Subject: Robots to collect returned books

Hello,

We run the lending service for a group of city libraries. Staff spend their evenings pushing trolleys round the reading rooms, and we would like an indoor robot to drive to the readers, identify the books they hand back and carry them away. We expect to take 60 a year.

A reader should be able to lay up to 10 kg of books on top, no higher than 1.2 m, have their 13.56 MHz tags read, and then post them inside one by one. Books go up to A4 and 50 mm thick. It must hold 15 large books, each 20 mm thick, and up to 30 kg in all, out of readers' reach. One member of staff empties it. A 10 inch upright screen should face the reader during a return and the people ahead while driving, changing over within 3 seconds.

Our floors are level, with lift sills up to 8 mm and a few 1 in 12 ramps. We want 1 m/s, a width of 650 mm at most, and the ability to turn round in a 900 mm aisle. Please stay under 1.75 m high and 75 kg empty. It must run 10 hours on a charge and dock by itself, and staff must be able to change the battery with no tool but a key and without lifting the robot.

It shares the floor with children. It has to stop when its front touches someone, stop before stairs, and carry an emergency stop within easy reach. People will lean on the screen: a 100 N push should neither break it nor tip the robot over.

We can pay about €12,000 each, tooling included. Panels will get scratched, so we must be able to replace them one at a time.

Kind regards,
Head of Lending Services

---

## What the floors and books ask

I allow 60 kg for the robot, so with 30 kg inside and 10 kg on top it drives at 100 kg. A 1 in 12 ramp then asks 981 N × 0.083 = 81 N, plus about 20 N of rolling drag: 101 N. On 170 mm tyres that is 101 × 0.085 / 2 = 4.3 N m per wheel. Hub motors rated at 6 N m, 15 N m peak, give it without gears, and their 112 rpm is 1 m/s.

The aisle asks for a round body with its drive wheels on the centre line. The base is 560 mm across, 588 mm over the bumper.

| Question | Options | Choice and why |
|---|---|---|
| Keeping the tyres down | rigid; sprung wheels; rockers | Rockers. With the front castors on an 8 mm sill, rigid tyres hang 4 mm up. Springs need 170 N of tyre load for the ramp, and push the body up just when someone leans on it |
| Taking books in | belt; ramp | Ramp: no second drive to pay for |
| Emptying | lift out the bin; draw it out | Draw it out: 30 kg is too much for one person to lift |
| Screen | two fixed; one that turns | One that turns: saves a display |
| Screen tilt | motor; by hand | By hand, on friction: saves a drive |
| Large skins | moulded; bent sheet | Sheet. At an assumed €30,000 a mould, one year's 60 robots would each pay €500 per skin, and there are eight |

## Six wheels on the floor

Each drive wheel shares an aluminium rocker with the castor 200 mm behind it. The rocker turns on a 20 mm pin, 125 mm behind the axle. The front castors are rigid. The tyre can drop 9 mm and rise 6 mm from the line of the castors before rubber buffers stop it.

Driving forward, at least 75/200 of the load on each pin goes to the tyre. With the rockers' own mass I estimate 280 N on both tyres when laden. At a friction of 0.6 they pull 168 N, against the 101 N needed.

The price is a modest climb: an estimated 3 mm edge from rest, and 10 mm with a run of 0.3 m/s. A hydraulic damper on each rocker lets the body down softly after it has been rocked.

## A push at 1.39 m

The floor plate is 6 mm steel, which keeps the centre of mass low. The shelf, deck and roof plates are 6 mm aluminium. Posts join the lower three plates; four slotted uprights and a 40 × 40 × 2 steel mast carry the roof and neck.

If the mast took the 100 N push alone, its foot would see 100 × 0.997 = 100 N m. That is about 29 MPa in the tube and about 190 MPa in the 6 mm plate welded under it, against a yield of 235 MPa. On the screen's top edge, 1.55 m up, the push makes that 116 N m and about 220 MPa, too near yield beside a weld: the end plates must be thicker.

Tipping is harder. The front castors can trail to 183 mm from the centre, so 589 N × 0.183 / 1.39 = 77 N overturns the empty robot. Standing 100 N would take about 77 kg, or a width near 690 mm over the bumper. Both break the brief, so it needs some of each: at 74 kg and 644 mm, with all wheels 28 mm further out, 726 N × 0.211 / 1.39 = 110 N. On the screen's top edge, 1.55 m up once it has slipped back, that is only 99 N, so the screen must also come lower and be tried there. Drive, braking and sideways pushes must be reworked.

## Thirty kilograms in and out

The tray is 3 mm ABS at 1,060 mm, because metal would screen the tag antenna 12 mm beneath it. Under its rear lip is a slot 74 mm high, and a ramp between cheeks 276 mm apart leads down into the bin.

The bin has 400 mm of clear height, room for 19 books of 20 mm with 20 mm to spare, and A4 lies flat in it either way round. It rides on two ball-bearing slides, rated 45 kg a pair, and comes 250 mm out through a locked rear door. Its front 180 mm or so stays under the roof, so those books are drawn rearward before lifting. A welded steel frame keeps the thin door skin from sagging.

## One screen, two directions

The neck turns in two 6805 bearings, 45 mm apart. A 0.6 N m gear motor through 17:45 teeth gives 1.59 N m and 136°/s; I use 1.5 N m and 90°/s. The head's inertia is about 0.02 kg m², so reaching that speed in 0.25 s takes 0.13 N m. At 1.5 N m the screen's edge, 146 mm out, pushes with 10 N, and with 17 N at the drive's 2.5 N m peak.

The head's lead runs up the 18 mm bore of the shaft, and a pin between two screw heads keeps it from being wound up.

The tilt hinge holds by bronze washers under disc springs, shimmed to about 5 N m. A push on the screen's top edge makes it slip to its stop.

## Skins and metal for sixty a year

| Pieces | Material | Process |
|---|---|---|
| Skirts, drum and upper door skins | ABS, 3 mm | cut flat, bent hot |
| Lower door skin | PC, 3 mm | cut flat, bent hot |
| Spine cover, rear shoulder | ABS, 8 mm | bent hot, bevel routed |
| Tray | ABS, 3 mm | thermoformed, trimmed |
| Cover ribs | ABS, 6 mm | cut from sheet, cemented |
| Hood, neck and head covers | PA12 | powder printed, painted |
| Bin | PP | cut, bent, welded |
| Floor plate; brackets | steel S235 | laser cut; bent |
| Shelf, deck, roof | aluminium 6061-T6 | laser cut, tapped |
| Mast, door frame | steel S235 | cut, welded |
| Rockers, tilt arm | aluminium 6061-T6 | milled |
| Pan shaft and housing | aluminium 6061-T6 | turned, milled |
| Pan gear; pinion | brass C360; steel C45 | hobbed |

Bent sheet wants curvature in one direction only, so every bent skin is part of a cylinder. The double curves go into the printed covers and the formed tray.

Motors, castors, dampers, slides, sensors, computer and battery are bought.

## Power, stopping and leads

A 48 V, 12 Ah pack holds 576 Wh: 11.5 hours at an average of 50 W. Two contact strips at the rear meet the dock.

One switch edge wraps the front and another the rear. Two stop buttons, 960 mm high, one on each side, act through a safety relay: the driver brakes the wheels, and 0.8 s later the contactor drops. Two range sensors look at the floor 460 mm ahead of the castors. I estimate that the full robot stops from 1 m/s within 390 mm.

The main leads rise inside the mast. The skirts' leads end in drawer connectors that part as a skirt slides off.

## Building and servicing

Rockers and castors go under the floor plate, then shelf, deck, mast, drum and roof are stacked on top. Covers and door follow, then the neck, built aside, the hood and the head. The battery and rear skirt come last.

To change the pack, staff pull off the magnetic service cap, switch off, turn the key, slide off the rear skirt, unplug the hatch, undo its two thumb screws, and unplug and draw out the pack.

## Against the brief

- **Tray load and height:** height met, 1,060 mm; 10 kg rests on six bosses, to be tested.
- **Tag reading through a stack:** to be tested.
- **Books:** met by size; A4 and 50 mm pass, 19 large ones fit in a flat pile, slides carry 30 kg. How they fall is to be tested.
- **Out of readers' reach:** missed when the bin is full; the door is locked, but a hand can follow a book through the slot to the top of the pile. A hopper must be worked out that shuts the bin while the slot is open.
- **Emptying by one person:** met in layout; reach under the roof to be tried.
- **Screen changeover:** met, 180 / 90 + 0.25 = 2.3 s of the 3 s allowed.
- **Speed and ramp:** met by calculation on the slope itself. With the ballast it is 114 kg full and needs 116 N, or 4.9 N m per wheel, still under the 168 N and 6 N m there are. At its crest the tyres would have to rise 8 mm and can rise 6, so the robot rocks over it; to be tested. With the wheels further out it is 228 / 24 = 9.5 mm, and as much downward at the foot, where tyres that drop 9 mm would hang: the rockers need more travel. There is no holding brake, so without power it creeps on a slope; the hub motors need spring-applied brakes that hold it there, full, and can be released by hand. Until then ramps must be attended.
- **8 mm sills:** missed from rest; with a run, to be tested. Stalled there, it backs off 100 mm, waits until no one is in its way, and makes that run: 0.3 m/s within 100 mm takes 100 kg × 0.45 m/s² = 45 N beyond the rolling drag. A child lying there it will see only with the scanner asked for below.
- **Width:** met, 588 mm; 644 mm once widened.
- **Turning:** met; it sweeps about 740 mm with the screen at its furthest.
- **Height:** met, 1,571 mm at full upward tilt.
- **Mass:** to be confirmed on the scales: 60 kg as drawn, and 74 kg with ballast, which must include everything else that is added.
- **10 hours:** to be tested. An average of 50 W would meet it, but leaves out the new brakes and scanner; the pack allows 57 W for everything. Computer, screen, lights, lidar, depth camera, tag reader and contactor are rated at 39 W together, and driving on the level adds 20 N × 1 m/s = 20 W, before losses: a larger pack must be worked out.
- **Docking:** provided for, to be tested. The rear switch edge stands out 12 mm past the strips, so the dock's sprung contacts stand 30 mm out from its face, above that edge. They touch 18 mm before the edge would, and the robot stops within 10 mm.
- **Battery change:** met as drawn; the steps above take only the key and bare hands, with the robot on its wheels.
- **Front contact and stairs:** to be tested. At 1 m/s contact is missed: it runs on up to 390 mm, so a safety-rated scanner, low enough to see a child lying on the floor, must slow it to 0.1 m/s first. Facing forward, the screen leads the bumper by 26 mm, more when tilted up, and feels no touch: it must sit further back or get its own switch edge. Down a 1 in 12 ramp at most 168 + 20 − 81 = 107 N brakes the full robot, which then takes 470 mm or more, beyond the 460 mm its sensors look ahead, so its speed there must be limited. The rear has its own switch edge, as nothing else there would feel a touch, and reversing is held to 0.1 m/s, from which it stops within 10 mm.
- **Emergency stop:** met, at hand height on both sides; with a single button, the other side would take a reach round the drum.
- **100 N on the screen:** the mast stands it by calculation; its end plates must be thicker for a push on the top edge. The neck is to be tested: pushed sideways, the screen puts 100 N × 0.108 m = 11 N m on a pan gear meant for 2.5 N m at peak. The gear fails that sum and needs a slip clutch set just above its peak. Tipping missed. It overturns near 80 N, and a sideways push of about 44 N already lifts a wheel.
- **Single panels:** partly met. Skirts come off alone, the front one by two screws inside the drum; the door's skins come with their frame. The tray needs at least head and hood off first, the spine cover needs head, hood and front skirt off, and the drum skins need spine cover, rear shoulder and stop buttons off. Will the libraries accept this?
- **€12,000:** not costed, which must be done before release, and the changes listed below add to it. Sheet skins, hand tilt, a single screen and the plain ramp serve it.

Not yet in the model that follows:

- holding up release: wider base, ballast, lower screen that can't touch first unfelt, thicker mast end plates, rocker travel, brakes, scanner, ramp speed limit, larger pack, clutch, hopper

design.py (build123d, millimetres) builds the pieces and their assembly, and ends with product, the parts list, where each made piece names the folder of its shop programs. Its other words: bodies: what moves as one, the first standing still; joins: how the copies of a body hold; joints: a tree, each at 0 in the pose drawn; stops: copies that meet at the end of a range; couples: gears, screws, belts and cables; followers: pushed along until they touch; rolls: how it runs on the floor; springs: their two ends; cables: drawn only; order: each copy with the way it comes from, and how far; show: about six seconds of the product at work; along: threaded on before the wire is fixed; carries: the load of its use; yearly: how many are made in a year; spec: the ratings, loads, sizes and flows of such a product; drives: what moves each axis; tools: tool points with their payload. Part 1 of 5:

FILE: design.py
import functools
import math

from build123d import *

# The spine side is the front and points to -x. A bearing is an angle from the front toward the left side (-y).
# Covers are drawn about the robot's axis, at their heights above the floor.

# ---- Base covers
BASE_R = 280
SKIN = 3  # ABS sheet of skirts, drum and edging
SEAM = 0.1  # half of a gap between base covers, degrees
SKIRT_Z = (45, 350)
SLIT_Z, SLIT_H, SLIT_END = 278, 17, 74  # lidar slit, and the bearing of its round ends
BUMPER_Z, BUMPER_H, BUMPER_T, BUMPER_END = 66, 27, 14, 89
SONAR_Z, SONAR_PITCH, SONAR_D = 172, 30, 18
BUMPER_LEAD = (6, -7.5, 190.5)  # holes behind the front and the rear bumper, and their bearings
SONAR_FRONT, SONAR_REAR = (-31, 0, 31), (150, 210)
CAP_AT, CAP_Z, CAP_W, CAP_H = 120, 168, 48, 82  # oval service cap
KEY_Z, KEY_HOLE = 305, 20  # the key at the very rear locks the rear skirt
CHARGE_Z, CHARGE_WINDOW = 126, (92, 44)  # window of the charging strips
SHOULDER_Z = (351, 399)
SHOULDER_T = 8
RIM = 6  # bevel of the white rim
WAIST_R = BASE_R - SHOULDER_T

# ---- Spine and hood
SPINE_TOP, SPINE_HALF, SPINE_LEAN, KNEE_R = 999, 106, 2, 125
EYE_Z, EYE_W, EYE_H, PANE_T = 844, 84, 17, 2  # window of the depth camera
EYE_OUT, EYE_TILT, BROW = 285, 15, (274, 102, 36, 3)  # it looks down under a brow: radius, width, height and rise of the brow's foot
EYE_OPENING = (94, 22, EYE_Z + 2.5)  # behind the brow, whose spigot it takes
HOOD_Z, HOOD_BEND, HOOD_LEAN, HOOD_RUN = 1000, 180, 36, 187
HOOD_DEEP, HOOD_CORNER, HOOD_WALL, HOOD_EDGE = 54, 45, 2.5, 9
MOUTH_W, MOUTH_H = 96, 7  # sound slit in the hood's lower edge
EDGING_R = 246.7  # its inner edge

# ---- Drum, door and tray
DRUM_R, DRUM_TOP, DOOR_TOP = 245, 1024, 1022
DRUM_SEAM, DRUM_GAP, DRUM_START = 101, 0.25, 19  # bearings
HINGE_GAP = 5  # the seam on the right, where the door's edge swings in past the drum's with 2.8 to spare
BAND_Z, BAND_LAP = (403, 668), 25
SLOT_AT, SLOT_Z = 145, 915
STOP_X, STOP_Z, STOP_HOLE = 14, 960, 36  # stop buttons at hand height, one on each side
TRAY_Z, TRAY_TOP, TRAY_TOP_R, TRAY_T, LIP_Z, LIP_HALF = 1025, 1060, 222, 3, 989, 135
TRAY_NOTCH = (-214, 100)  # rear edge and half width, inside the hood

# ---- Neck and head
PAN_X = -201
SLEEVE_D, SLEEVE_TOP, SLEEVE_WALL, COLLAR_D = 83, 1277, 1.8, 98
COLUMN_D, COVER_WALL = 66, 2.5
TILT_Z, BARREL_D, BARREL_W = 1390, 81, 72
PAN_POSE, TILT_POSE = 4, 5
ARM_H, ARM_W, HEAD_BACK = 48, 34, 97  # the last from the tilt axis
HEAD_W, HEAD_H, HEAD_T, HEAD_UP, HEAD_CORNER = 170, 243, 22, 4, 9
BUMP_W, BUMP_H, BUMP_T = 70, 21, 16
SCREEN_W, SCREEN_H = 136, 217  # active area of a 10.1 inch panel

# ---- Chassis: three plates on posts
FLOOR_UNDER, FLOOR_T, PLATE_T, POST_D, POST_THREAD = 120, 6, 6, 16, 18
LOWER_POST_L, POST_L = 118, 137
FLOOR_Z = FLOOR_UNDER + FLOOR_T  # upper faces
SHELF_Z = FLOOR_Z + LOWER_POST_L + PLATE_T
DECK_Z = SHELF_Z + POST_L + PLATE_T
UPRIGHT_W, UPRIGHT_L, SIDE_UPRIGHT, FRONT_UPRIGHT = 20, 631, (-20, 205), (207, 45)  # x and y; radius and bearing
ROOF_Z = DECK_Z + UPRIGHT_L + PLATE_T
ROOF_UNDER, DECK_UNDER, SHELF_UNDER = (z - PLATE_T for z in (ROOF_Z, DECK_Z, SHELF_Z))
FLOOR_R, SHELF_R, DECK_R, ROOF_R = 272, 252, 270, 236
TONGUE_R, TONGUE_HALF = 267, 90  # the roof plate reaches into the hood
CLEAR = {3: 3.4, 4: 4.5, 5: 5.5, 6: 6.6, 8: 9}
PITCH = {2.5: 0.45, 3: 0.5, 4: 0.7, 5: 0.8, 6: 1, 8: 1.25}
CORE = {2.5: 2.05, 3: 2.5, 4: 3.3, 5: 4.2, 6: 5, 8: 6.8}
LEAD_IN, PRESS, PLAY = 0.5, 0.02, 0.04  # chamfers; how much a seat is under its pin or ring, and a shaft under its bore
PILOT = 2.3  # for a 2.9 tapping screw in plastic
SUNK = 0.2  # a countersunk head that something slides over lies so far under the face
DOWEL_PLAY = 0.1  # the holes that slip over a pair of dowels are so much wider, for the scatter of their pitch
JOURNAL = 0.01  # how much a shaft is over its ball bearing, m5

# ---- Wheels and suspension
# Each drive wheel shares a rocker with the castor behind it, and the front castors are rigid. No spring lifts the body, all six wheels follow the floor,
# and the tyres carry a third of the weight. The body stands on the front castors and the rockers' pins, so these lie far back. A damper on each rocker lets it down softly
# if it is rocked. Wheel and castor lie to either side of the rocker, so that their loads don't twist its pin. The front castors swing to within 3 of the light strip.
TYRE_D, TYRE_W, WHEEL_Y, AXLE_D, AXLE_FLAT, AXLE_END = 170, 45, 222, 17, 7, 153
AXLE_Z = TYRE_D / 2
WELL_X, WELL_Y = 92, 193  # cut-outs in the floor plate
ROCKER_X, ROCKER_Z, ROCKER_RANGE = 125, 45, (-3, 2)  # its pin; the tyre drops 9, and rises 6, from the line of the castors
CARRIER_Y, CARRIER_W, CARRIER_BOSS, CARRIER_TOP, CARRIER_END, CARRIER_EYE = 172, 30, 52, 110, 153, 20
CLAMP_GAP, CLAMP_T, CLAMP_HOLES, CLAMP_THREAD = 0.5, 8, (18, 8), 16
ROCKER_BUSH, ROCKER_FLOAT, SPIGOT, ROCKER_HEAD = (20, 23, 11.5, 30), 0.1, (16, 14), 5  # bore, outside, length and flange of the bush
BUSH_WALL = (ROCKER_BUSH[1] - ROCKER_BUSH[0]) / 2
HANGER, HANGER_HOLES, CHASSIS_THREAD, PIN_THREAD = (60, 25), 11, 17, 12
HANGER_DOWEL, HANGER_DOWEL_AT, DOWEL_SEAT = (5, 16), 23, 10.5  # two of them set each wheel's direction
HANGER_Y = CARRIER_Y - CARRIER_W / 2 - BUSH_WALL - HANGER[1] / 2
CASTOR_H, CASTOR_AT, CASTOR_HOLES, CASTOR_D, CASTOR_TRAIL, CASTOR_PLATE = 85, (203, 90), (24, 24), 63, 20, (60, 60, 2)
REAR_CASTOR_AT = (200, CASTOR_AT[1])  # further in than the front ones, as the rocker carries them toward the light strip
CASTOR_ARM_T, CASTOR_ARM_SCREWS, CASTOR_ARM_HOLE, BLOCK_HOLES, CASTOR_THREAD = 10, (85, 141), 8.4, 14, 13  # the arm's holes are ISO 273 fine
BUFFER_D, BUFFER_T, BUFFER_X, REAR_BUFFER_H = 20, 5, (-9, 212), 20
DAMPER, DAMPER_OUT, DAMPER_ROD, DAMPER_TRAVEL = (12, 56), 10, (4, 9, 5), (-7, 5)  # its thread and length; how far its rod stands out; the rod, and the cap's diameter and height
DAMPER_ARM, DAMPER_LEAN = 105, 35  # it stands square on a face of the rocker that points at the pin, and so is pushed along its rod
DAMPER_BLOCK, DAMPER_SEAT, DAMPER_HOLES, DAMPER_SLOT = 40, 20, 13, (22, 14)  # its block on the floor plate, the length of thread in this, its screws, and the plate's slot

# ---- Ribs that are bonded into the covers
RIB_T, RIB_END = 6, 88
# A skirt slides on level: its high ribs ride on the shelf, its low ribs pass under the floor plate, and forks in both meet pins in these plates.
LOW_RIB, HIGH_RIB = (258, 265, (20, 60)), (241, 246.5, (20, 60))  # inner radius, radius and bearings of the pins
RIB_START, RIB_GAP, SKIRT_PIN, FORK_PLAY = 12, 0.5, (4, 12), 0.3
TOP_RIB, LUG_W, SKIRT_POST = (255, 205, (-33, 33)), 28, (10, 14, 1.5)  # holds the front skirt and its band over the slit; seat and flange of its posts
KEEPER = (240, 20, KEY_Z + 21)  # takes the bolt of the rear skirt: inner radius, half angle, underside
SHOULDER_RIB = (250, 261, (-75, -14, 14, 75))  # inner radius, radius and bearings of its screws
DRUM_RIB = (218, 228, (30, 60, 90))
DRUM_RIB_SPAN = (22, 98)
ACCESS_D = 11  # holes for the driver

# ---- Electrical units: place, body, and screws from its middle
BATTERY, BATTERY_X, BATTERY_SOCKETS = (150, 250, 85), 110, (80, 45)  # it lies across the floor plate and slides out to the rear; y and height of its sockets
GUARD_T, GUARD_X, GUARD_FOOT, GUARD_TAB, GUARD_HOLES, PAD_T = 1.5, (50, 176), 19, (60, 29), (50, 141), 3  # pads take up this room round the pack
GUARD_LIP, GUARD_NOTCH, TUNNEL_PAD = (10, 30, 2, 8), (44, 8), (80, 50)  # lips: length, flare, root, and how far they keep from the corners
DRIVER = ((-100, 0), (97, 106, 31), (36, 59))
LIDAR = ((-200, 0), (77, 77, 41), (32, 32))
COMPUTER = ((-30, 0), (120, 150, 48), (45, 82))
CONVERTER = ((-20, 125), (60, 50, 32), (36, 0))
SAFETY = ((95, -125), (76, 45, 60), (44, 0))
CONTACTOR = ((95, 125), (42, 42, 58), (28, 0))
READER = ((-110, 0), (70, 110, 20), (25, 61))
ANTENNA = ((10, 0), (260, 220, 5), (118, 98))
SLOT_ANTENNA = ((150, 0), (80, 200, 5), (34, 92))
POWER_BOARD = ((183, 0), (90, 120, 1.6), (40, 55))
CONTROL_BOARD = ((84, 0), (100, 190, 1.6), (45, 75))
RANGER, RANGER_FOOT, RANGER_HOLES, RANGER_EYE = (20, 18, 8), (36, 2.5), 14, 12  # a range sensor lies on a plate and looks down through a hole
CLIFF_R, CLIFF_AT, DRUM_RANGERS = 250, (229, 305, 0, 55, 131), (60, 208)  # five look straight down round the wheels; x of those over the bin and over the slot
# Three more look out at a slant: two through the lidar's slit, at the floor 460 ahead of the castors, and one under the rear skirt, 100 behind them.
LOOKOUT, LOOKOUT_DIP, LOOKOUT_EYE, LOOKOUT_HOLES = (36, 2, 24, 34), 35, 20, (15, 10)  # their brackets: width, sheet, foot and slope; the eye lies so far down the slope
AHEAD, ASTERN = (244, 60, (18, -18)), (222, 24, (180,))  # radius and length of a bracket's leg, and its bearings
FOOT_T, STANDOFF_H = 4, 10
WHEEL_PORT, TAIL_PORT, DECK_PORT, FLOOR_PORT_D = (0, 60), (198, -150), (-45, 198), 20  # cable holes
SHELF_PORTS, PORT_D = ((195, 86), (195, -86), (-122, 0)), 36
CHARGE_BLOCK, CHARGE_FOOT, STRIP, STRIP_PITCH = (264, 281), (226, 14, 6), (72, 10, 1, 24), 20
CHARGE_SCREW, CHARGE_NOTCH, DOCK_EYE = (234, 21), 52, (11, 16, 20, 7)
BRACKET_T = 3
# Angles: place of the face, width, height, foot, and the foot's screws (behind the face, to each side)
HATCH = (BATTERY_X + BATTERY[0] / 2 + PAD_T, 120, 45, 56, (20, 45))
STOP_PANEL = (237, 60, 46, 42, (237 - SIDE_UPRIGHT[1], 20))
SERVICE_PANEL = (250, 40, 83, 32, (22, 11))
KEY_PANEL = (260, 50, KEY_Z + 20 - SHELF_Z, 32, (22, 14))
SWITCH_Z, SOCKET_Z = 184, 150
MAGNET, MAGNET_AT, MAGNET_Z = (6, 2), ((15, 0), (-15, 0)), SERVICE_PANEL[0] - BASE_R  # in the service cap
KEY_CASE, KEY_FLANGE, KEY_BARREL, KEY_BOLT, KEY_THROW = (40, 35, 9), 1.2, (18, 22), (14, 4), 9  # drawer lock; its bolt comes out 20 from the barrel
KEY_SCREWS = [(s * 15.5, y) for s in (1, -1) for y in (14, -9)]

# ---- Drum frame, door and bin
MAST_X, MAST_W, MAST_WALL, MAST_BORE = -222, 40, 2, 28
MAST_CAP, MAST_HOLES = (50, 104), ((-239, 42), (-224, 42))
EYE_PLATE, EYE_HOLES, EYE_BODY = (90, 14, 1.5), 30, (11, 71, 14)  # the plate holds the camera in the brow
EYE_SCREWS, EYE_PILOT, EYE_GAP, EYE_LEAD = 40.5, (PILOT, 9), 0.8, (13, 7.5)  # the gap behind the pane; the slot passes a USB type C plug
# The door's skins are bonded to a welded frame: sill, rib, two ears and two tubes, which keep it from twisting. It is hinged on the right, rests on its lower pin and is free to grow at the upper one.
PIVOT_R, PIVOT_AT, DOOR_OPEN, DOOR_RIB_R, DOOR_RIB_Z = 228, 108.25, 100, 214, 855
DOOR_SPAN = (DRUM_SEAM + DRUM_GAP, 360 - DRUM_SEAM - DRUM_GAP)
DOOR_BUSH, DOOR_PIN, DOOR_COLLAR, DOOR_FLOAT, DOOR_LIFT, DECK_PIN = 12, (10, 9), (16, 6), 1.5, 8, 6
PIN_FLANGE, PIN_HOLES = (36, 4), 13
STILE_W, STILE_WALL, DOOR_TAIL = 20, 2, (60, 14, 160)  # length, width and direction of the ear's tail, which stops the open door
STILE_Z = (BAND_Z[0] + RIB_T, ROOF_UNDER - DOOR_COLLAR[1] - DOOR_FLOAT - 1 - RIB_T)
LOCK_BODY, LOCK_FOOT, LOCK_HOLES, LOCK_STROKE, LOCK_SEAT = (24, 28, 44), 5, 21, 9, 41
BOLT_D, BOLT_OUT, DOOR_SENSOR, DOOR_SENSOR_AT = 7, 22, (8, 30, 400), 122  # its thread, length and top
CHUTE_R, CHUTE_DROP, CHUTE_RIM, CHUTE_TOP, CHUTE_HALF = 186, 38, 8, 985, 138
BIN_X, BIN_R, BIN_STRAIGHT, BIN_H, BIN_FLOOR, BIN_PAD, BIN_GRIP = 6, 185, 34, 416, 6, 10, (100, 30, 45)  # 47 litres; A4 lies flat
# The bin is screwed to a cradle between two ball-bearing slides, which hold it down and stop it 250 out, where the books are lifted out of it.
SLIDE_L, SLIDE_H, SLIDE_DEEP, SLIDE_T, SLIDE_BALL, SLIDE_COLLAR = 250, (45, 37.4, 29.8), 12.7, 1.2, (3.5, 7.6), (6.5, 1.8)  # heights of the three rails; the balls, and their place
SLIDE_Y, SLIDE_Z, SLIDE_HOLES, SLIDE_LUG, BIN_STAGE = 115, 422, (-90, 0, 90), (-120, 3, 6, 10), SLIDE_L / 2  # a stop lug: x, length, and from y to y; the travel of each stage
SLIDE_BRACKET = (SLIDE_Y, SLIDE_L, 42, 30, (19, 105))
CRADLE_T, CRADLE_H, BIN_HOLES = 2, 40, (105, 80)
BIN_Z = SLIDE_Z + 25
BOSS_R, BOSS_AT, BOSS_D, BOSS_PILOT, LOOSE_D = 200, (28, 70, 128), 20, (3.3, 17), 5  # under the tray
SPEAKER_BOX, SPEAKER_AT, SPEAKER_D, BOX_SCREW = (-249, 72, 950), (46, 984), 40, (-255, 62)
INNER_SCREW, HOOD_SCREW, HOOD_SPLIT = (-236, 80), (150, 65), 26

# ---- Pan and tilt, about the pan axis
NECK_FOOT, CHEEK_T, CHEEK_Y, CHEEK_TOP, CHEEK_HALF, CHEEK_SCREWS = ((-263, -215), 52), 8, 26, 1176, 24, (-250, -226)
HOUSING_D, HOUSING_BASE, HOUSING_NECK, HOUSING_H, GEAR_ROOM = 76, 27, 54, 71, (44, 19)
MOTOR_PLATE_T, HOUSING_SCREW, HOUSING_DOWEL, LEAD_HOLE = 3, 18, 32, (31, 6)
HOUSING_Z = CHEEK_TOP + MOTOR_PLATE_T
HOUSING_TOP = HOUSING_Z + HOUSING_H
BEARING = (25, 37, 7)  # 6805; the inner rings are pressed on, with a spacer between them, and the outer rings slip in
RELIEF, BEARING_SPACER = 24.6, (28, 25.2)
MODULE, PINION_TEETH, GEAR_TEETH, BACKLASH, GEAR_W, GEAR_Z = 0.8, 17, 45, 0.06, 5, 1181
GEAR_CENTRES = MODULE * (PINION_TEETH + GEAR_TEETH) / 2
GEAR_HUB, GEAR_SCREW_Z, PINION_HUB, PINION_SCREW_Z = 33, 1191, (11.4, 6), 1189
SHAFT_BORE, SHAFT_SHOULDER, SHAFT_HEAD, SHAFT_FLAT = 18, 28.5, 54, 11.7
SHAFT_HEAD_Z, LEDGE_Z, SHAFT_TOP, EAR_SCREW = 1264, 1282, 1306, (12, 1293)
STOP_PIN_R, STOP_PIN_D, STOP_SCREW_AT, ENCODER_SCREW = 22.5, 5, 127, (-22, 8)
PAN_RANGE, TILT_RANGE = (-200, 20), (-10, 25)  # pan from the tray; tilt from upright, looking up
EAR_Y, EAR_T, EAR_W, EAR_R, TILT_PIN_R, TILT_PIN_D, COVER_SCREW_AT = 18, 5, 36, 33, 26, 5, (30, 90, 270)
HUB_R, ARM_BORE, ARM_HOLES, FRICTION_D, DISC_H = 36, 16, (11, 17), 40, 1
CAP_T, FELT_T, PIVOT_D, MOTOR_SHAFT, DOWEL_D, DOWEL_DEEP, TILT_PIN_DEEP, ARM_DRILL = 3, 2, 8, 6, 3, 8, 7, (15, 95)
CHEEK_THREAD, EAR_THREAD, ARM_THREAD, ENCODER_THREAD, STOP_THREAD = 12, 9, 10, 7, 10
SLEEVE_BORE, FELT_SQUEEZE, MOTOR_PILOT = SHAFT_HEAD + 3, 0.4, 16
BEZEL_T, CASE_BOSS, BACK_PLATE, BACK_HOLES, BEZEL_HOLES = 3, 8, (88, 2), 37.5, (78, 95)  # 75 x 75 screen mount
PANEL, VIDEO_BOARD, VIDEO_BOSS = (143, 228, 5), ((0, 92), (70, 40), 30), 6.5
USB_SHELL, USB_GRIP, USB_Z = (8.3, 2.5, 6.5), (12.35, 6.5, 18), 3.6  # USB type C plug

# ---- Keyed sockets, from the middle of their unit or board
SOCKET_H, SOCKET_BORE, PLUG_H, SONAR_PLUGS = 7, (9, 10), 11, {1: (0, 12), -1: (0, -12)}
LATCH, LATCH_W, LATCH_Z = 0.4, 3, (2.5, 4.5)
POWER_PLUG, POWER_SOCKET, DATA_PLUG, DATA_BOSS = (21, 10, 32), (2, 10), (14.5, 40), (12, 10)  # XT90, its socket's wall and depth; M12 A-coded, IEC 61076-2-101
DRIVER_SUPPLY, POLE_AT, RING_TERMINAL = (-28, 38), (9, 10), (8, 0.8, 18, 4.6)  # ring, sheet, reach and barrel
HATCH_SOCKET, HATCH_BORE, HATCH_PLUG_H = ((222, 53), (16, 20, 7), (0, 15)), (10, 14), 24  # under the shelf's rim; the hatch's leads leave with it
# Each skirt carries the plug of a drawer connector, which finds its socket under the shelf as the skirt slides home: no lead runs from a skirt to the frame.
DRAWER_SOCKET, DRAWER_PLUG, DRAWER_W, DRAWER_NOSE = (226, 248, 236), (249, 272, 265), 28, (22, 10, 12)  # x of their ends and of their screws
DRAWER_Z, DRAWER_EAR, DRAWER_HOLES, PLUG_RIB = SHELF_UNDER - 9, (14, 58, 3), 22, (256, 7.5, SHELF_UNDER - 2)  # the rib's inner radius, half angle and underside
DRIVER_PLUGS = {"left": (26, -38), "right": (26, 38), "left sensors": (26, -20), "right sensors": (26, 20), "bus": (-28, -32), "enable": (-4, -32)}
LIDAR_PLUGS = {"data": (46, 0)}
COMPUTER_PLUGS = {"12 V": (46, 56), "5 V": (46, -56), "control": (46, 0), "lidar": (-46, -60), "head": (-46, 0), "camera": (-46, -20), "reader": (-46, 20), "left sound": (-46, -40), "right sound": (-46, 40)}
CONVERTER_PLUGS = {"in": (18, 0), "out": (-18, 12), "spare": (-18, -12)}
SAFETY_PLUGS = {"stop": (0, 10), "bumper": (-26, -10), "contactor": (26, 10), "precharge": (26, -10), "enable": (0, -10), "control": (-26, 10)}
CONTACTOR_PLUGS = {"coil and mirror contact": (-9, 0)}
READER_PLUGS = {"data": (-20, 25), "tray aerial": (-20, -25), "slot aerial": (20, 25)}
POWER_PLUGS = {"battery": (-32, -38), "switch": (0, -46), "contactor": (0, 46), "drive": (-32, 38), "12 V": (33, -35), "5 V": (33, -46), "strips": (38, 17), "socket": (38, -13),
               "precharge": (-35, 11), "sense": (27.5, 51)}
CONTROL_PLUGS = {"12 V": (-18, 47), "computer": (-33, 0), "drive": (-33, -30), "pan motor": (-33, 32), "encoder": (-33, 17), "lock": (12, 47), "door": (12, 62), "safety": (-10, -47),
                 "front light": (33, 2), "rear light": (33, 22), "sense": (44, -8), "drum sensors": (-27, -90), "lookouts": (-9, -90), "front sonar": (9, -90), "rear sonar": (27, -90),
                 "floor sensors": (-9, 90), "dock": (9, 90), "battery": (27, 90)}


def sin(a):
    return math.sin(math.radians(a))


def cos(a):
    return math.cos(math.radians(a))


def tan(a):
    return math.tan(math.radians(a))


def spot(r, bearing):
    """x and y at a radius and a bearing."""
    return (-r * cos(bearing), -r * sin(bearing))


def facing(r, bearing, z):
    """A plane that looks outward at a bearing; its y points up."""
    return Plane((*spot(r, bearing), z), x_dir=(sin(bearing), -cos(bearing), 0), z_dir=(*spot(1, bearing), 0))


def level(z):
    return Plane.XY.offset(z)


def both(*points):
    """Points and their twins on the other side of the robot."""
    return [(x, s * y) for x, y in points for s in (1, -1)]


def four(x, y, about=(0, 0)):
    return [(about[0] + a * x, about[1] + b * y) for a in (1, -1) for b in (1, -1)]


def sector(r0, r1, start, end):
    """A piece of a ring between two bearings."""
    with BuildSketch() as ring:
        with BuildLine():
            inner = CenterArc((0, 0), r0, 180 + start, end - start)
            outer = CenterArc((0, 0), r1, 180 + start, end - start)
            Line(inner @ 0, outer @ 0)
            Line(inner @ 1, outer @ 1)
        make_face()
    return ring.sketch


def wall(r0, r1, start, end, z0, z1):
    """A piece of a tube between two bearings and two heights."""
    corners = [(*spot(r, start), z) for r, z in ((r0, z0), (r1, z0), (r1, z1), (r0, z1))]
    return Solid.revolve(Face(Wire.make_polygon(corners)), end - start, Axis.Z)


def rod(d, z0, z1, at=(0, 0)):
    return Solid.make_cylinder(d / 2, z1 - z0, Plane((*at, z0)))


def block(x, y, z):
    """A box between three pairs of limits."""
    return Solid.make_box(x[1] - x[0], y[1] - y[0], z[1] - z[0], Plane((x[0], y[0], z[0])))


def turned(*profile):
    """A body of revolution about z through (radius, z) points."""
    return Solid.revolve(Face(Wire.make_polygon([(r, 0, z) for r, z in profile])), 360, Axis.Z)


def window(w, h, r, bearing, z, depth):
    """What a slot cut in the flat becomes in a bent sheet whose middle has radius r: its ends point at the axis."""
    with BuildPart() as opening:
        for s in (-1, 1):
            with BuildSketch(facing(r + s * depth, bearing, z)):
                SlotOverall(2 * (r + s * depth) * math.tan(w / 2 / r), h)
        loft(ruled=True)
    return opening.part


def tapped(m, deep):
    """A blind tapped hole from z = 0 downward, drilled three pitches deeper."""
    return turned((0, 0), (m / 2, 0), (m / 2, -deep), (CORE[m] / 2, -deep), (CORE[m] / 2, -deep - 3 * PITCH[m]), (0, -deep - 3 * PITCH[m] - CORE[m] / 2 * tan(20)))


def reamed(d, deep, more=1, cone=20):
    """A blind seat for a dowel from z = 0 downward, drilled deeper by more."""
    r, drill = (d - PRESS) / 2, d / 2 - 0.1
    return turned((0, 0), (r, 0), (r, -deep), (drill, -deep), (drill, -deep - more), (0, -deep - more - drill * tan(cone)))


def countersink(m, deeper=0):
    """The seat of an ISO 10642 screw, from z = 0 downward."""
    return turned((0, 0), (1.12 * m + deeper, 0), (0, -1.12 * m - deeper))


def pierce(d, points):
    """Round holes in the sketch that is being drawn."""
    with Locations(*points):
        Circle(d / 2, mode=Mode.SUBTRACT)


def ring_of(rib, turns=(0, 180)):
    """The screws of a rib, in each of its places."""
    return [spot(rib[1], a + turn) for turn in turns for a in rib[2]]


def foot_screws(angle):
    """The screws of an angle whose face looks to the rear."""
    back, side = angle[4]
    return both((angle[0] - back, side))


def on(place, *points):
    return [(place * Pos(point)).position for point in points]


def screws_of(unit):
    """The screws of a bought unit, in the robot's x and y."""
    return sorted(set(four(*unit[2], unit[0])))


def turn_about(point, centre, angle):
    x, y = point[0] - centre[0], point[1] - centre[1]
    return (centre[0] + x * cos(angle) - y * sin(angle), centre[1] + x * sin(angle) + y * cos(angle))


def disc(d, t, bore=0):
    with BuildPart() as washer:
        with BuildSketch():
            Circle(d / 2)
            if bore:
                Circle(bore / 2, mode=Mode.SUBTRACT)
        extrude(amount=t)
    return washer.part


def revolved(*profile):
    """A piece that is one body of revolution."""
    with BuildPart() as piece:
        with BuildSketch(Plane.XZ):
            Polygon(*profile, align=None)
        revolve()
    return piece.part


# ---- Patterns of screws and pins
LOWER_POSTS = both((-145, 120), (-45, 165), (140, 164))
UPPER_POSTS = both((-120, 75), (15, 190), (175, 125))
CASTORS = both(REAR_CASTOR_AT, (-CASTOR_AT[0], CASTOR_AT[1]))  # the rear ones first, right before left
CASTOR_BOLTS = [p for at in CASTORS for p in four(*CASTOR_HOLES, at)]
BLOCK_SCREWS = [(x + s * BLOCK_HOLES, y) for x, y in CASTORS[2:] for s in (1, -1)]
HANGER_SCREWS = both(*[(ROCKER_X + s * HANGER_HOLES, HANGER_Y) for s in (1, -1)])
HANGER_DOWELS = both(*[(ROCKER_X + s * HANGER_DOWEL_AT, HANGER_Y) for s in (1, -1)])
DAMPER_X = ROCKER_X - DAMPER_ARM / cos(DAMPER_LEAN) + (FLOOR_Z - ROCKER_Z) * tan(DAMPER_LEAN)  # where its axis leaves the floor plate
BUFFERS, REAR_BUFFERS, DAMPERS = both((BUFFER_X[0], CARRIER_Y)), both((BUFFER_X[1], CASTOR_AT[1])), both((DAMPER_X, CARRIER_Y))[::-1]
DAMPER_SCREWS = [(x, y + s * DAMPER_HOLES) for x, y in DAMPERS for s in (1, -1)]
LOW_PINS, HIGH_PINS, SKIRT_POSTS = both(*ring_of(LOW_RIB)), both(*ring_of(HIGH_RIB)), ring_of(TOP_RIB, [0])
GUARD_SCREWS = four(*GUARD_HOLES, (sum(GUARD_X) / 2, 0))
HATCH_SCREWS = both((HATCH[0] + HATCH[4][0], HATCH[4][1]))
CLIFFS = [spot(CLIFF_R, a) for a in CLIFF_AT]
CLIFF_SCREWS = [turn_about(p, (0, 0), a) for a in CLIFF_AT for p in both((-CLIFF_R, RANGER_HOLES))]
RANGER_SCREWS = both(*[(x, RANGER_HOLES) for x in DRUM_RANGERS])
AHEAD_SCREWS, ASTERN_SCREWS = ([turn_about(p, (0, 0), a) for a in bearings for p in both((LOOKOUT_HOLES[0] - r, LOOKOUT_HOLES[1]))] for r, _, bearings in (AHEAD, ASTERN))
SLIDE_SCREWS = four(SLIDE_BRACKET[4][1], SLIDE_Y + SLIDE_BRACKET[4][0], (BIN_X, 0))
DRAWER_SCREWS, DRAWER_PILOTS = four(DRAWER_SOCKET[2], DRAWER_HOLES), both((DRAWER_PLUG[2], DRAWER_HOLES))
UPRIGHTS = both(SIDE_UPRIGHT, spot(*FRONT_UPRIGHT))
MAST_SCREWS = both(*MAST_HOLES)
CONVERTERS = both(CONVERTER[0])
CONVERTER_SCREWS = both(*screws_of(CONVERTER))
SERVICE_SCREWS = [turn_about(p, (0, 0), CAP_AT - 180) for p in foot_screws(SERVICE_PANEL)]
UNIT_SCREWS = screws_of(LIDAR) + screws_of(COMPUTER) + CONVERTER_SCREWS + screws_of(SAFETY) + screws_of(CONTACTOR)
DRUM_SCREWS = both(*ring_of(DRUM_RIB, [0]))
TRAY_BOSSES = both(*[spot(BOSS_R, a) for a in BOSS_AT])
PIVOT, LOCK, DOOR_SENSOR_XY = spot(PIVOT_R, -PIVOT_AT), spot(PIVOT_R, PIVOT_AT), spot(PIVOT_R, DOOR_SENSOR_AT)
LOCK_SCREWS, PIN_SCREWS = ([(x + s * pitch, y) for s in (1, -1)] for (x, y), pitch in ((LOCK, LOCK_HOLES), (PIVOT, PIN_HOLES)))
SHUT_STOP = spot(PIVOT_R, DOOR_SPAN[0] - math.degrees(math.asin(DECK_PIN / 2 / PIVOT_R)))
OPEN_STOP = turn_about((PIVOT[0] + DOOR_TAIL[0] - 5, PIVOT[1] + (DOOR_TAIL[1] + DOOR_PIN[0] - PLAY) / 2), PIVOT, DOOR_OPEN - DOOR_TAIL[2])
HOUSING_SCREWS = four(HOUSING_SCREW, CHEEK_Y)
MOTOR_SCREWS = four(11 * cos(45), 11 * cos(45), (-GEAR_CENTRES, 0))
PAN_STOPS = both((STOP_PIN_R * cos(STOP_SCREW_AT), STOP_PIN_R * sin(STOP_SCREW_AT)))
COVER_SCREWS = [(TILT_PIN_R * cos(a), TILT_PIN_R * sin(a)) for a in COVER_SCREW_AT]


# ---------------------------------------------------------------- base covers
def make_front_skirt():
    with BuildPart() as skirt:
        add(wall(BASE_R - SKIN, BASE_R, SEAM - 90, 90 - SEAM, *SKIRT_Z))
        add(wall(WAIST_R, BASE_R + 1, -SLIT_END, SLIT_END, SLIT_Z - SLIT_H / 2, SLIT_Z + SLIT_H / 2), mode=Mode.SUBTRACT)
        with BuildSketch(*[facing(BASE_R + 1, s * SLIT_END, SLIT_Z) for s in (1, -1)]):
            Circle(SLIT_H / 2)
        with BuildSketch(*[facing(BASE_R + 1, a, SONAR_Z) for a in SONAR_FRONT]):
            with GridLocations(0, SONAR_PITCH, 1, 2):
                Circle(SONAR_D / 2)
        with BuildSketch(facing(BASE_R + 1, BUMPER_LEAD[1], BUMPER_Z)):
            Circle(BUMPER_LEAD[0] / 2)
        extrude(amount=-2 * SKIN, mode=Mode.SUBTRACT)
    return skirt.part


def make_rear_skirt():
    with BuildPart() as skirt:
        add(wall(BASE_R - SKIN, BASE_R, 90 + SEAM, 270 - SEAM, *SKIRT_Z))
        half = math.degrees(CHARGE_WINDOW[0] / 2 / BASE_R)
        add(wall(WAIST_R, BASE_R + 1, 180 - half, 180 + half, CHARGE_Z - CHARGE_WINDOW[1] / 2, CHARGE_Z + CHARGE_WINDOW[1] / 2), mode=Mode.SUBTRACT)
        with BuildSketch(*[facing(BASE_R + 1, a, SONAR_Z) for a in SONAR_REAR]):
            with GridLocations(0, SONAR_PITCH, 1, 2):
                Circle(SONAR_D / 2)
        with BuildSketch(facing(BASE_R + 1, CAP_AT, CAP_Z)):
            SlotOverall(CAP_H, CAP_W, rotation=90)
        with BuildSketch(facing(BASE_R + 1, 180, KEY_Z)):
            Circle(KEY_HOLE / 2)
        with BuildSketch(facing(BASE_R + 1, BUMPER_LEAD[2], BUMPER_Z)):
            Circle(BUMPER_LEAD[0] / 2)
        extrude(amount=-2 * SKIN, mode=Mode.SUBTRACT)
    return skirt.part


def make_rear_shoulder():
    low, top = SHOULDER_Z
    with BuildPart() as shoulder:
        with BuildSketch(Plane.XZ.rotated((0, 0, SEAM - 90))):
            Polygon((WAIST_R, low), (BASE_R, low), (BASE_R, top - RIM), (BASE_R - RIM, top), (WAIST_R, top), align=None)
        revolve(revolution_arc=180 - 2 * SEAM)
    return shoulder.part


KNEE_Z = SHOULDER_Z[1] + KNEE_R * (1 - sin(SPINE_LEAN))  # where the spine's straight edge ends
KNEE_Y = SPINE_HALF + (SPINE_TOP - KNEE_Z) * tan(SPINE_LEAN) + KNEE_R * cos(SPINE_LEAN)  # where its sweep has become level


def flank(grow=0):
    """All that lies beside the spine and above the shoulder, on the right side; grow moves its face into them."""
    r, z = KNEE_R + grow, SHOULDER_Z[1] + KNEE_R
    with BuildPart() as room:
        with BuildSketch(Plane.YZ):
            with BuildLine():
                knee = CenterArc((KNEE_Y, z), r, 180 + SPINE_LEAN, 90 - SPINE_LEAN)
                top = knee @ 0 + Vector(-tan(SPINE_LEAN), 1) * (SPINE_TOP + 20 - KNEE_Z)
                Polyline(knee @ 0, top, (BASE_R + 20, top.Y), (BASE_R + 20, z - r), knee @ 1)
            make_face()
        extrude(amount=BASE_R + 20, both=True)
    return room.part


def make_spine_cover():
    with BuildPart() as spine:
        add(wall(WAIST_R, BASE_R, SEAM - 90, 90 - SEAM, SHOULDER_Z[0], SPINE_TOP))
        side = flank()
        add([side, side.mirror(Plane.XZ)], mode=Mode.SUBTRACT)
        outer = [e for e in spine.edges() if all(abs(math.hypot((e @ t).X, (e @ t).Y) - BASE_R) < 0.01 for t in (0, 0.5, 1))]
        chamfer([e for e in outer if SHOULDER_Z[1] - 0.01 < (e @ 0.5).Z < SPINE_TOP - 1], RIM)
        add(window(*EYE_OPENING[:2], BASE_R - SHOULDER_T / 2, 0, EYE_OPENING[2], SHOULDER_T), mode=Mode.SUBTRACT)
    return spine.part


def make_tray():
    with BuildPart() as tray:
        add(tray_body())
        add(tray_body(TRAY_T), mode=Mode.SUBTRACT)
        with BuildSketch(level(TRAY_Z)):
            Circle(BASE_R)
            with Locations((BASE_R / 2, 0)):
                Rectangle(BASE_R, 2 * LIP_HALF, mode=Mode.SUBTRACT)  # the lip over the slot stays
        extrude(amount=LIP_Z - TRAY_Z - 1, mode=Mode.SUBTRACT)
        with BuildSketch(level(TRAY_Z)):
            with Locations((TRAY_NOTCH[0] - 40, 0)):
                RectangleRounded(80, 2 * TRAY_NOTCH[1], 6)
        extrude(amount=TRAY_TOP - TRAY_Z, mode=Mode.SUBTRACT)
    return tray.part


def tray_body(inset=0, low=LIP_Z):
    """The tray as a solid, or what lies inset within it. Its lip has 3 degrees of draft."""
    with BuildPart() as body:
        with BuildSketch(Plane.XZ) as side:
            corners = [(DRUM_R - 1, TRAY_Z), (TRAY_TOP_R, TRAY_TOP)]
            Polygon((-10, low - 20), (DRUM_R - 1 + (TRAY_Z - low + 20) * tan(3), low - 20), *corners, (-10, TRAY_TOP), align=None)
            fillet([v for v in side.vertices() if v.X > 0 and v.Y > low], 7)
            if inset:
                offset(amount=-inset, kind=Kind.INTERSECTION)
            with Locations((0, low)):
                Rectangle(BASE_R, 200, align=Align.MIN, mode=Mode.INTERSECT)
        revolve()
    return body.part


def edging():
    """The black strip that closes the gap between the spine and the drum, on the right side."""
    show = flank().shell() & wall(EDGING_R, WAIST_R, SEAM - 90, 0, DECK_Z, SPINE_TOP)
    with BuildPart() as strip:
        for face in show.faces():
            thicken(face, amount=SKIN)
    return strip.part


def make_right_edging():
    return edging()


def make_left_edging():
    with BuildPart() as strip:
        add(mirror(edging(), Plane.XZ, mode=Mode.PRIVATE))
    return strip.part


def make_waist_ring():
    with BuildPart() as ring:
        with BuildSketch():
            add(sector(DRUM_R + 0.5, WAIST_R, 90 + SEAM, 270 - SEAM))
            add(sector(DRUM_R - 2 * SKIN, DRUM_R + 1, *DOOR_SPAN))  # runs in under the door
        extrude(amount=SHOULDER_Z[1] - DECK_Z)
    return ring.part


def rib(r0, r1, start, end, holes, d=LOOSE_D, bolts=()):
    with BuildPart() as arc:
        with BuildSketch():
            add(sector(r0, r1, start, end))
            pierce(d, holes)
            if bolts:
                pierce(BOLT_D + 2, bolts)
        extrude(amount=RIB_T)
    return arc.part


def forked_rib(size):
    """A quarter rib of a skirt. Its forks open the way that the skirt slides on."""
    half = SKIRT_PIN[0] / 2 + FORK_PLAY
    with BuildPart() as arc:
        with BuildSketch():
            add(sector(size[0], BASE_R - SKIN, RIB_START, RIB_END))
            with Locations(*ring_of(size, [0])):
                Circle(half, mode=Mode.SUBTRACT)
                Polygon((0, -half), (2, -half), (32, -half - 8), (32, half + 8), (2, half), (0, half), align=None, mode=Mode.SUBTRACT)
        extrude(amount=RIB_T)
    return arc.part


def make_low_rib():
    with BuildPart() as arc:
        add(forked_rib(LOW_RIB))
        with BuildSketch():  # clears the castor's block
            with Locations((-CASTOR_AT[0], -CASTOR_AT[1])):
                RectangleRounded(CASTOR_PLATE[0] + 6, CASTOR_PLATE[1] + 6, 3)
        extrude(amount=RIB_T, mode=Mode.SUBTRACT)
    return arc.part


def make_high_rib():
    return forked_rib(HIGH_RIB)


def make_top_rib():
    """Its lugs reach in under the drum, where two screws hold the front skirt."""
    inner, screws, bearings = TOP_RIB
    with BuildPart() as arc:
        with BuildSketch():
            add(sector(inner, BASE_R - SKIN, -RIB_END, RIB_END))
            for a in bearings:
                SlotCenterPoint(spot((inner + screws) / 2, a), spot(screws, a), LUG_W)
            pierce(5, SKIRT_POSTS)
        extrude(amount=RIB_T)
    return arc.part


def make_skirt_post():
    """Pressed into the deck from above, z = 0 on the deck's face."""
    (seat, flange, t), low, bore = SKIRT_POST, SKIRT_Z[1] - DECK_Z, CLEAR[4] / 2
    r = seat / 2
    return revolved((bore, low), (r - 1, low), (r - 0.2, low + 0.8), (r - 0.2, -PLATE_T - 1), (r, -PLATE_T), (r, 0), (flange / 2, 0), (flange / 2, t), (bore, t))


KEY_BOLT_X = KEY_PANEL[0] - BRACKET_T - KEY_CASE[2] / 2


def make_skirt_keeper():
    with BuildPart() as keeper:
        with BuildSketch():
            add(sector(KEEPER[0], BASE_R - SKIN, 180 - KEEPER[1], 180 + KEEPER[1]))
            with Locations((KEY_BOLT_X + 0.7, 0)):
                Rectangle(KEY_BOLT[1] + 2, KEY_BOLT[0] + 2, mode=Mode.SUBTRACT)
        extrude(amount=RIB_T)
    return keeper.part


def make_plug_rib():
    """The skirt's plug hangs under it."""
    return rib(PLUG_RIB[0], BASE_R - SKIN, 180 - PLUG_RIB[1], 180 + PLUG_RIB[1], DRAWER_PILOTS, PILOT)


def make_shoulder_rib():
    return rib(SHOULDER_RIB[0], WAIST_R, -RIB_END, RIB_END, ring_of(SHOULDER_RIB, [0]))


def make_drum_rib():
    return rib(DRUM_RIB[0], DRUM_R - SKIN, *DRUM_RIB_SPAN, ring_of(DRUM_RIB, [0]))


def make_service_cap():
    """Looks along +z from the skirt's outer face. Its spigot locates it, and two magnets hold it to the steel bracket behind with about 12 N, which a fingertip in its recess overcomes."""
    deep, gap, skin, top = 14, 0.3, 2, CAP_H / 2
    with BuildPart() as cap:
        with BuildSketch(level(-deep)):
            SlotOverall(CAP_H - 2 * gap, CAP_W - 2 * gap, rotation=90)
        extrude(amount=deep + 1)
        chamfer(cap.faces().sort_by(Axis.Z)[0].edges(), LEAD_IN)
        with BuildSketch(level(-deep)):
            SlotOverall(CAP_H - 2 * (gap + skin), CAP_W - 2 * (gap + skin), rotation=90)
            with Locations((0, top)):
                RectangleRounded(22, 32, 6, mode=Mode.SUBTRACT)
        extrude(amount=deep - skin, mode=Mode.SUBTRACT)
        with BuildSketch(level(-SKIN)):
            SlotOverall(CAP_H + 2, CAP_W + 2, rotation=90)
        rim = extrude(amount=SKIN + 1, mode=Mode.PRIVATE)
        skirt, face = (Solid.make_cylinder(r, 2 * CAP_H, Plane((0, -CAP_H, -BASE_R), z_dir=(0, 1, 0))) for r in (BASE_R, BASE_R + 1))
        add(rim.solid() - skirt)
        add(face, mode=Mode.INTERSECT)
        for at in MAGNET_AT:  # posts with a seat for a magnet
            add(rod(MAGNET[0] + 3, MAGNET_Z, -skin, at))
            add(rod(MAGNET[0] + 0.2, MAGNET_Z, MAGNET_Z + MAGNET[1], at), mode=Mode.SUBTRACT)
        for reach, z in ((14, -1.5), (10, 2)):  # finger recess and its lip
            with BuildSketch(level(skin - deep)):
                with Locations((0, top)):
                    RectangleRounded(18, 2 * reach, 4)
            extrude(amount=deep - skin + z, mode=Mode.SUBTRACT)
    return cap.part


EYE_FACE = facing(EYE_OUT, 0, EYE_Z).location * Rot(EYE_TILT, 0, 0)
EYE = EYE_FACE * Pos(0, 0, -PANE_T - EYE_GAP - EYE_BODY[0])  # the camera's back


def make_camera_brow():
    (r, w, h, rise), (wide, high, z) = BROW, EYE_OPENING
    with BuildPart() as brow:
        with BuildSketch(facing(r, 0, EYE_Z + rise)):
            SlotOverall(w, h)
        with BuildSketch(Plane(EYE_FACE)):
            SlotOverall(EYE_W + 5, EYE_H + 5)
        loft(ruled=True)
        add(rod(2 * BASE_R, EYE_Z - h, EYE_Z + h), mode=Mode.SUBTRACT)
        with BuildSketch(facing(BASE_R, 0, z)):  # spigot
            SlotOverall(wide - 2.4, high - 0.8)
        add(extrude(amount=-2 * SHOULDER_T, mode=Mode.PRIVATE) & rod(2 * BASE_R, EYE_Z - h, EYE_Z + h))
        split(bisect_by=Plane(EYE))
        for size, deep in (((EYE_W, EYE_H), PANE_T), ((EYE_W - 4, EYE_H - 2), PANE_T + EYE_GAP), ((EYE_BODY[1] + 1, EYE_BODY[2] + 1), 2 * SHOULDER_T)):
            with BuildSketch(Plane(EYE_FACE)):
                SlotOverall(*size)
            extrude(amount=-deep, mode=Mode.SUBTRACT)
        add([EYE * rod(EYE_PILOT[0], 0, EYE_PILOT[1], (s * EYE_SCREWS, 0)) for s in (1, -1)], mode=Mode.SUBTRACT)
    return brow.part


def make_camera_window():
    with BuildPart() as pane:
        with BuildSketch():
            SlotOverall(EYE_W - 0.2, EYE_H - 0.2)
        extrude(amount=PANE_T)
    return pane.part


# ---------------------------------------------------------------- drum, door and bin
def make_drum_shell():
    with BuildPart() as shell:
        add(wall(DRUM_R - SKIN, DRUM_R, DRUM_START, DRUM_SEAM - DRUM_GAP, DECK_Z, DRUM_TOP))
        with BuildSketch(facing(DRUM_R + 1, -STOP_AT, STOP_Z)):
            Circle(STOP_HOLE / 2)
        extrude(amount=-2 * SKIN, mode=Mode.SUBTRACT)
    return shell.part


STOP_AT = -90 - math.degrees(math.asin(STOP_X / DRUM_R))
HINGE_EDGE = math.degrees(HINGE_GAP / DRUM_R) - DOOR_SPAN[0]


def make_right_drum_shell():
    with BuildPart() as shell:
        add(wall(DRUM_R - SKIN, DRUM_R, HINGE_EDGE, -DRUM_START, DECK_Z, DRUM_TOP))
        with BuildSketch(facing(DRUM_R + 1, STOP_AT, STOP_Z)):
            Circle(STOP_HOLE / 2)
        extrude(amount=-2 * SKIN, mode=Mode.SUBTRACT)
    return shell.part


def make_door_shell():
    with BuildPart() as shell:
        add(wall(DRUM_R - SKIN, DRUM_R, *DOOR_SPAN, BAND_Z[1], DOOR_TOP))
        add(wall(DOOR_RIB_R, BASE_R, SLOT_AT, 360 - SLOT_AT, SLOT_Z, TRAY_TOP), mode=Mode.SUBTRACT)
    return shell.part


def make_door_band():
    with BuildPart() as band:
        add(wall(DRUM_R - 2 * SKIN, DRUM_R - SKIN, *DOOR_SPAN, BAND_Z[0], BAND_Z[1] + BAND_LAP))
    return band.part


def make_door_sill():
    return rib(DOOR_RIB_R, DRUM_R - 2 * SKIN, *DOOR_SPAN, [PIVOT], DOOR_BUSH, [LOCK])


def make_door_rib():
    """Lies between the stiles."""
    with BuildPart() as arc:
        with BuildSketch():
            add(sector(DOOR_RIB_R, DRUM_R - SKIN, PIVOT_AT, 360 - PIVOT_AT))
            for at, a in ((PIVOT, -PIVOT_AT), (LOCK, PIVOT_AT)):
                with Locations(at):
                    Rectangle(2 * STILE_W, STILE_W, rotation=a, mode=Mode.SUBTRACT)
        extrude(amount=RIB_T)
    return arc.part


def square_tube(w, t, length):
    with BuildPart() as tube:
        with BuildSketch():
            RectangleRounded(w, w, 2 * t)
            RectangleRounded(w - 2 * t, w - 2 * t, t, mode=Mode.SUBTRACT)
        extrude(amount=length)
    return tube.part


def make_door_stile():
    return square_tube(STILE_W, STILE_WALL, STILE_Z[1] - STILE_Z[0])


def make_door_ear():
    """Caps the left stile. Turned over, on the hinge side, it takes the upper bush, and its tail meets the stop pin."""
    length, width, way = DOOR_TAIL
    with BuildPart() as ear:
        with BuildSketch():
            add(sector(DOOR_RIB_R, DRUM_R - SKIN, DOOR_SPAN[0], 2 * PIVOT_AT - DOOR_SPAN[0]))
            with Locations(turn_about((LOCK[0] + length / 2, LOCK[1]), LOCK, way)):
                SlotCenterToCenter(length, width, rotation=way)
            pierce(DOOR_BUSH, [LOCK])
        extrude(amount=RIB_T)
    return ear.part

def make_chute():
    """The thick lip of the slot, and the ramp that leads books into the bin between parallel cheeks."""
    r, low, side = DRUM_R - SKIN, SLOT_Z - CHUTE_DROP, CHUTE_HALF + SKIN
    with BuildPart() as chute:
        with BuildSketch(Plane.XZ.rotated((0, 0, -60))) as section:
            Polygon((r, SLOT_Z - 25), (r, SLOT_Z), (r - CHUTE_RIM, SLOT_Z), (r - CHUTE_RIM, SLOT_Z - 14), (CHUTE_R, low), (CHUTE_R, low - SKIN),
                    (r - CHUTE_RIM + SKIN, SLOT_Z - 16), (r - CHUTE_RIM + SKIN, SLOT_Z - 25), align=None)
            fillet([v for v in section.vertices() if v.Y == SLOT_Z and v.X < r], 3)
        revolve(revolution_arc=120)
        add(wall(CHUTE_R, r, 120, 240, low - SKIN, CHUTE_TOP) - block((0, BASE_R), (-CHUTE_HALF, CHUTE_HALF), (0, TRAY_TOP)))  # cheeks
        add(block((0, BASE_R), (-side, side), (0, TRAY_TOP)), mode=Mode.INTERSECT)
    return chute.part


def make_door_pin():
    """Hangs from the roof plate by an M6 screw: one is the upper hinge pin, the other stops the open door."""
    r, (collar, step) = (DOOR_PIN[0] - PLAY) / 2, DOOR_COLLAR
    tip = step + DOOR_PIN[1]
    return revolved((3, 0), (collar / 2, 0), (collar / 2, step), (r, step), (r, tip - 1), (r - 1, tip), (3, tip))


PIN_STEP = BAND_Z[0] - 1 - DECK_UNDER  # the flange of the lower bush rests here


def make_lower_door_pin():
    """Goes up through the deck into the sill, z = 0 on its flange."""
    r, body, (flange, t), tip = (DOOR_PIN[0] - PLAY) / 2, (DOOR_COLLAR[0] - PLAY) / 2, PIN_FLANGE, PIN_STEP + DOOR_PIN[1]
    with BuildPart() as pin:
        add(turned((0, -t), (flange / 2, -t), (flange / 2, 0), (body, 0), (body, PIN_STEP - LEAD_IN), (body - LEAD_IN, PIN_STEP), (r, PIN_STEP), (r, tip - 1), (r - 1, tip), (0, tip)))
        add([rod(CLEAR[4], -t, 0, (s * PIN_HOLES, 0)) for s in (1, -1)], mode=Mode.SUBTRACT)
    return pin.part


def bin_slab(inset, t, holes=0):
    with BuildPart() as slab:
        with BuildSketch():
            SlotCenterToCenter(BIN_STRAIGHT, 2 * (BIN_R - inset))
            if holes:
                pierce(holes, four(*BIN_HOLES))
        extrude(amount=t)
    return slab.part


def make_bin_wall():
    w, h, down = BIN_GRIP
    with BuildPart() as tub:
        add(bin_slab(0, BIN_H))
        add(bin_slab(SKIN, BIN_H), mode=Mode.SUBTRACT)
        with Locations(Pos(BIN_STRAIGHT / 2, 0), Rot(0, 0, 180) * Pos(BIN_STRAIGHT / 2, 0)):  # hand holes; the rear one pulls it out
            add(window(w, h, BIN_R - SKIN / 2, 180, BIN_H - down, 12), mode=Mode.SUBTRACT)
    return tub.part


def make_bin_floor():
    return bin_slab(SKIN, BIN_FLOOR, LOOSE_D)


def make_bin_pad():
    return bin_slab(SKIN + 1, BIN_PAD, ACCESS_D)


CRADLE_Y = SLIDE_Y - SLIDE_DEEP - CRADLE_T / 2  # to the middle of the sheet
SLIDE_BRACKET_HOLES = [(CLEAR[4], y, SLIDE_Z - DECK_Z) for y in SLIDE_HOLES]


def make_bin_cradle():
    """A channel between the slides' inner rails, z = 0 on its top."""
    side = [(CRADLE_Y, -CRADLE_H), (CRADLE_Y, -CRADLE_T / 2)]
    with BuildPart() as cradle:
        add(bent(side + [(-y, z) for y, z in side[::-1]], CRADLE_T, SLIDE_L, Plane.YZ))
        add([rod(4, -CRADLE_T, 0, at) for at in four(*BIN_HOLES)], mode=Mode.SUBTRACT)
        with BuildSketch(Plane.XZ):
            with Locations(*[(x, SLIDE_Z - BIN_Z) for x in SLIDE_HOLES]):
                Circle(CLEAR[4] / 2)
        extrude(amount=SLIDE_Y, both=True, mode=Mode.SUBTRACT)
    return cradle.part


def make_slide_bracket():
    return panel_bracket(SLIDE_BRACKET, SLIDE_BRACKET_HOLES)


def make_tray_boss():
    h = TRAY_TOP - TRAY_T - ROOF_Z
    r, deep = BOSS_PILOT[0] / 2, BOSS_PILOT[1]
    return revolved((r, 0), (BOSS_D / 2, 0), (BOSS_D / 2, h), (0, h), (0, deep + r * tan(20)), (r, deep))


# ---------------------------------------------------------------- hood
HOOD_CENTRE = HOOD_BEND - BASE_R  # x of the axis that the spine bends about
LEAN = Plane((HOOD_CENTRE - HOOD_BEND * cos(HOOD_LEAN), 0, HOOD_Z + HOOD_BEND * sin(HOOD_LEAN)), x_dir=(sin(HOOD_LEAN), 0, cos(HOOD_LEAN)), z_dir=(-cos(HOOD_LEAN), 0, sin(HOOD_LEAN)))


@functools.cache
def hood_body(r):
    """The spine's section of radius r, carried round the bend and up the slope."""
    section = (Face(Wire.make_circle(r)) & Face.make_rect(200, 260, Plane((-BASE_R + 70, 0, 0)))).face().moved(Pos(0, 0, HOOD_Z))
    bend = Axis((HOOD_CENTRE, 0, HOOD_Z), (0, 1, 0))
    return Solid.revolve(section, HOOD_LEAN, bend).fuse(Solid.extrude(section.rotate(bend, HOOD_LEAN), LEAN.x_dir * (HOOD_RUN + 20)))


@functools.cache
def hood_outline(inset):
    """The hood as it is seen square to its slope."""
    with BuildPart() as outline:
        with BuildSketch(LEAN):
            with Locations((HOOD_RUN - inset, 0)):
                RectangleRounded(500, 2 * (SPINE_HALF - inset), HOOD_CORNER - inset, align=(Align.MAX, Align.CENTER))
        extrude(amount=150, both=True)
    return outline.part


def on_slope(shape, x, y):
    return LEAN.location * Pos(x, y) * shape


def make_hood():
    with BuildPart() as hood:
        add(hood_body(BASE_R))
        add(hood_outline(0), mode=Mode.INTERSECT)
        sides = hood_outline(0).shell()
        skin = hood_body(BASE_R).shell()
        chamfer([e for e in hood.edges() if e.center().Z > HOOD_Z + 1 and sides.distance_to(e @ 0.5) < 0.01 and skin.distance_to(e @ 0.5) < 0.01 and (LEAN.to_local_coords(e @ 0.5).Z > -60 and (e @ 0.5).X < PAN_X + 110)], RIM)
        add(hood_body(WAIST_R), mode=Mode.SUBTRACT)
        add(hood_body(BASE_R - HOOD_WALL) & hood_outline(SHOULDER_T), mode=Mode.SUBTRACT)
        for x, y in both(HOOD_SCREW):  # bosses
            add(on_slope(rod(9, -HOOD_SPLIT, -9.5), x, y))
            add(on_slope(rod(PILOT, -HOOD_SPLIT, -HOOD_SPLIT + 12), x, y), mode=Mode.SUBTRACT)
        for start in (16.5, -20.5):  # tongues behind the spine cover
            add(wall(WAIST_R - 3, WAIST_R - 0.3, start, start + 4, HOOD_Z - 10, HOOD_Z + 9))
            add(wall(WAIST_R - 1, BASE_R - 1.5, start, start + 4, HOOD_Z + 1, HOOD_Z + 9))
        add(rod(SLEEVE_D + 0.4, TRAY_TOP, SLEEVE_TOP, (PAN_X, 0)), mode=Mode.SUBTRACT)
        with BuildSketch(Plane.YZ.offset(-BASE_R)):
            with Locations((0, HOOD_Z + MOUTH_H / 2)):
                Trapezoid(MOUTH_W, MOUTH_H, 45)
        extrude(amount=14, mode=Mode.SUBTRACT)
    return hood.part


def under_hood(inset):
    """All that lies in front of the hood's underside."""
    foot = LEAN.from_local_coords((-15, 0, inset - HOOD_DEEP))
    tip = foot + LEAN.x_dir * (HOOD_RUN + 60)
    corners = [(-BASE_R - 10, HOOD_Z - inset), (foot.X, HOOD_Z - inset), (foot.X, foot.Z), (tip.X, tip.Z), (-BASE_R - 10, tip.Z)]
    with BuildPart() as room:
        add(Solid.extrude(Face(Wire.make_polygon([(x, -150, z) for x, z in corners])), (0, 300, 0)) & hood_outline(inset))
        fillet([e for e in room.edges() if abs(LEAN.to_local_coords(e @ 0.5).Z + HOOD_DEEP - inset) < 0.01 and (e @ 0.5).Z > foot.Z + 1], HOOD_EDGE - inset)
    return room.part


def make_hood_lining():
    x, y = INNER_SCREW
    with BuildPart() as lining:
        add(under_hood(0) & hood_body(WAIST_R - 0.2))
        add(under_hood(HOOD_WALL), mode=Mode.SUBTRACT)
        add(turned((0, HOOD_Z - 5), (DRUM_R + 0.6, HOOD_Z - 5), (DRUM_R + 0.6, TRAY_Z), (TRAY_TOP_R + 0.6, TRAY_TOP + 0.6), (0, TRAY_TOP + 0.6)), mode=Mode.SUBTRACT)  # drum and tray
        for s in (1, -1):  # feet on the roof plate and sockets for the hood's screws
            add(block((x - 10, x + 10), sorted((s * (y - 8), s * (SPINE_HALF - 1))), (ROOF_Z, ROOF_Z + 4)))
            add(rod(CLEAR[4], ROOF_Z, ROOF_Z + 4, (x, s * y)), mode=Mode.SUBTRACT)
        for x, y in both(HOOD_SCREW):
            add(on_slope(rod(11, 1 - HOOD_DEEP, -HOOD_SPLIT), x, y))
            add([on_slope(rod(7, -HOOD_DEEP, -HOOD_SPLIT - 3), x, y), on_slope(rod(3.4, -HOOD_DEEP, -HOOD_SPLIT), x, y)], mode=Mode.SUBTRACT)
    return lining.part
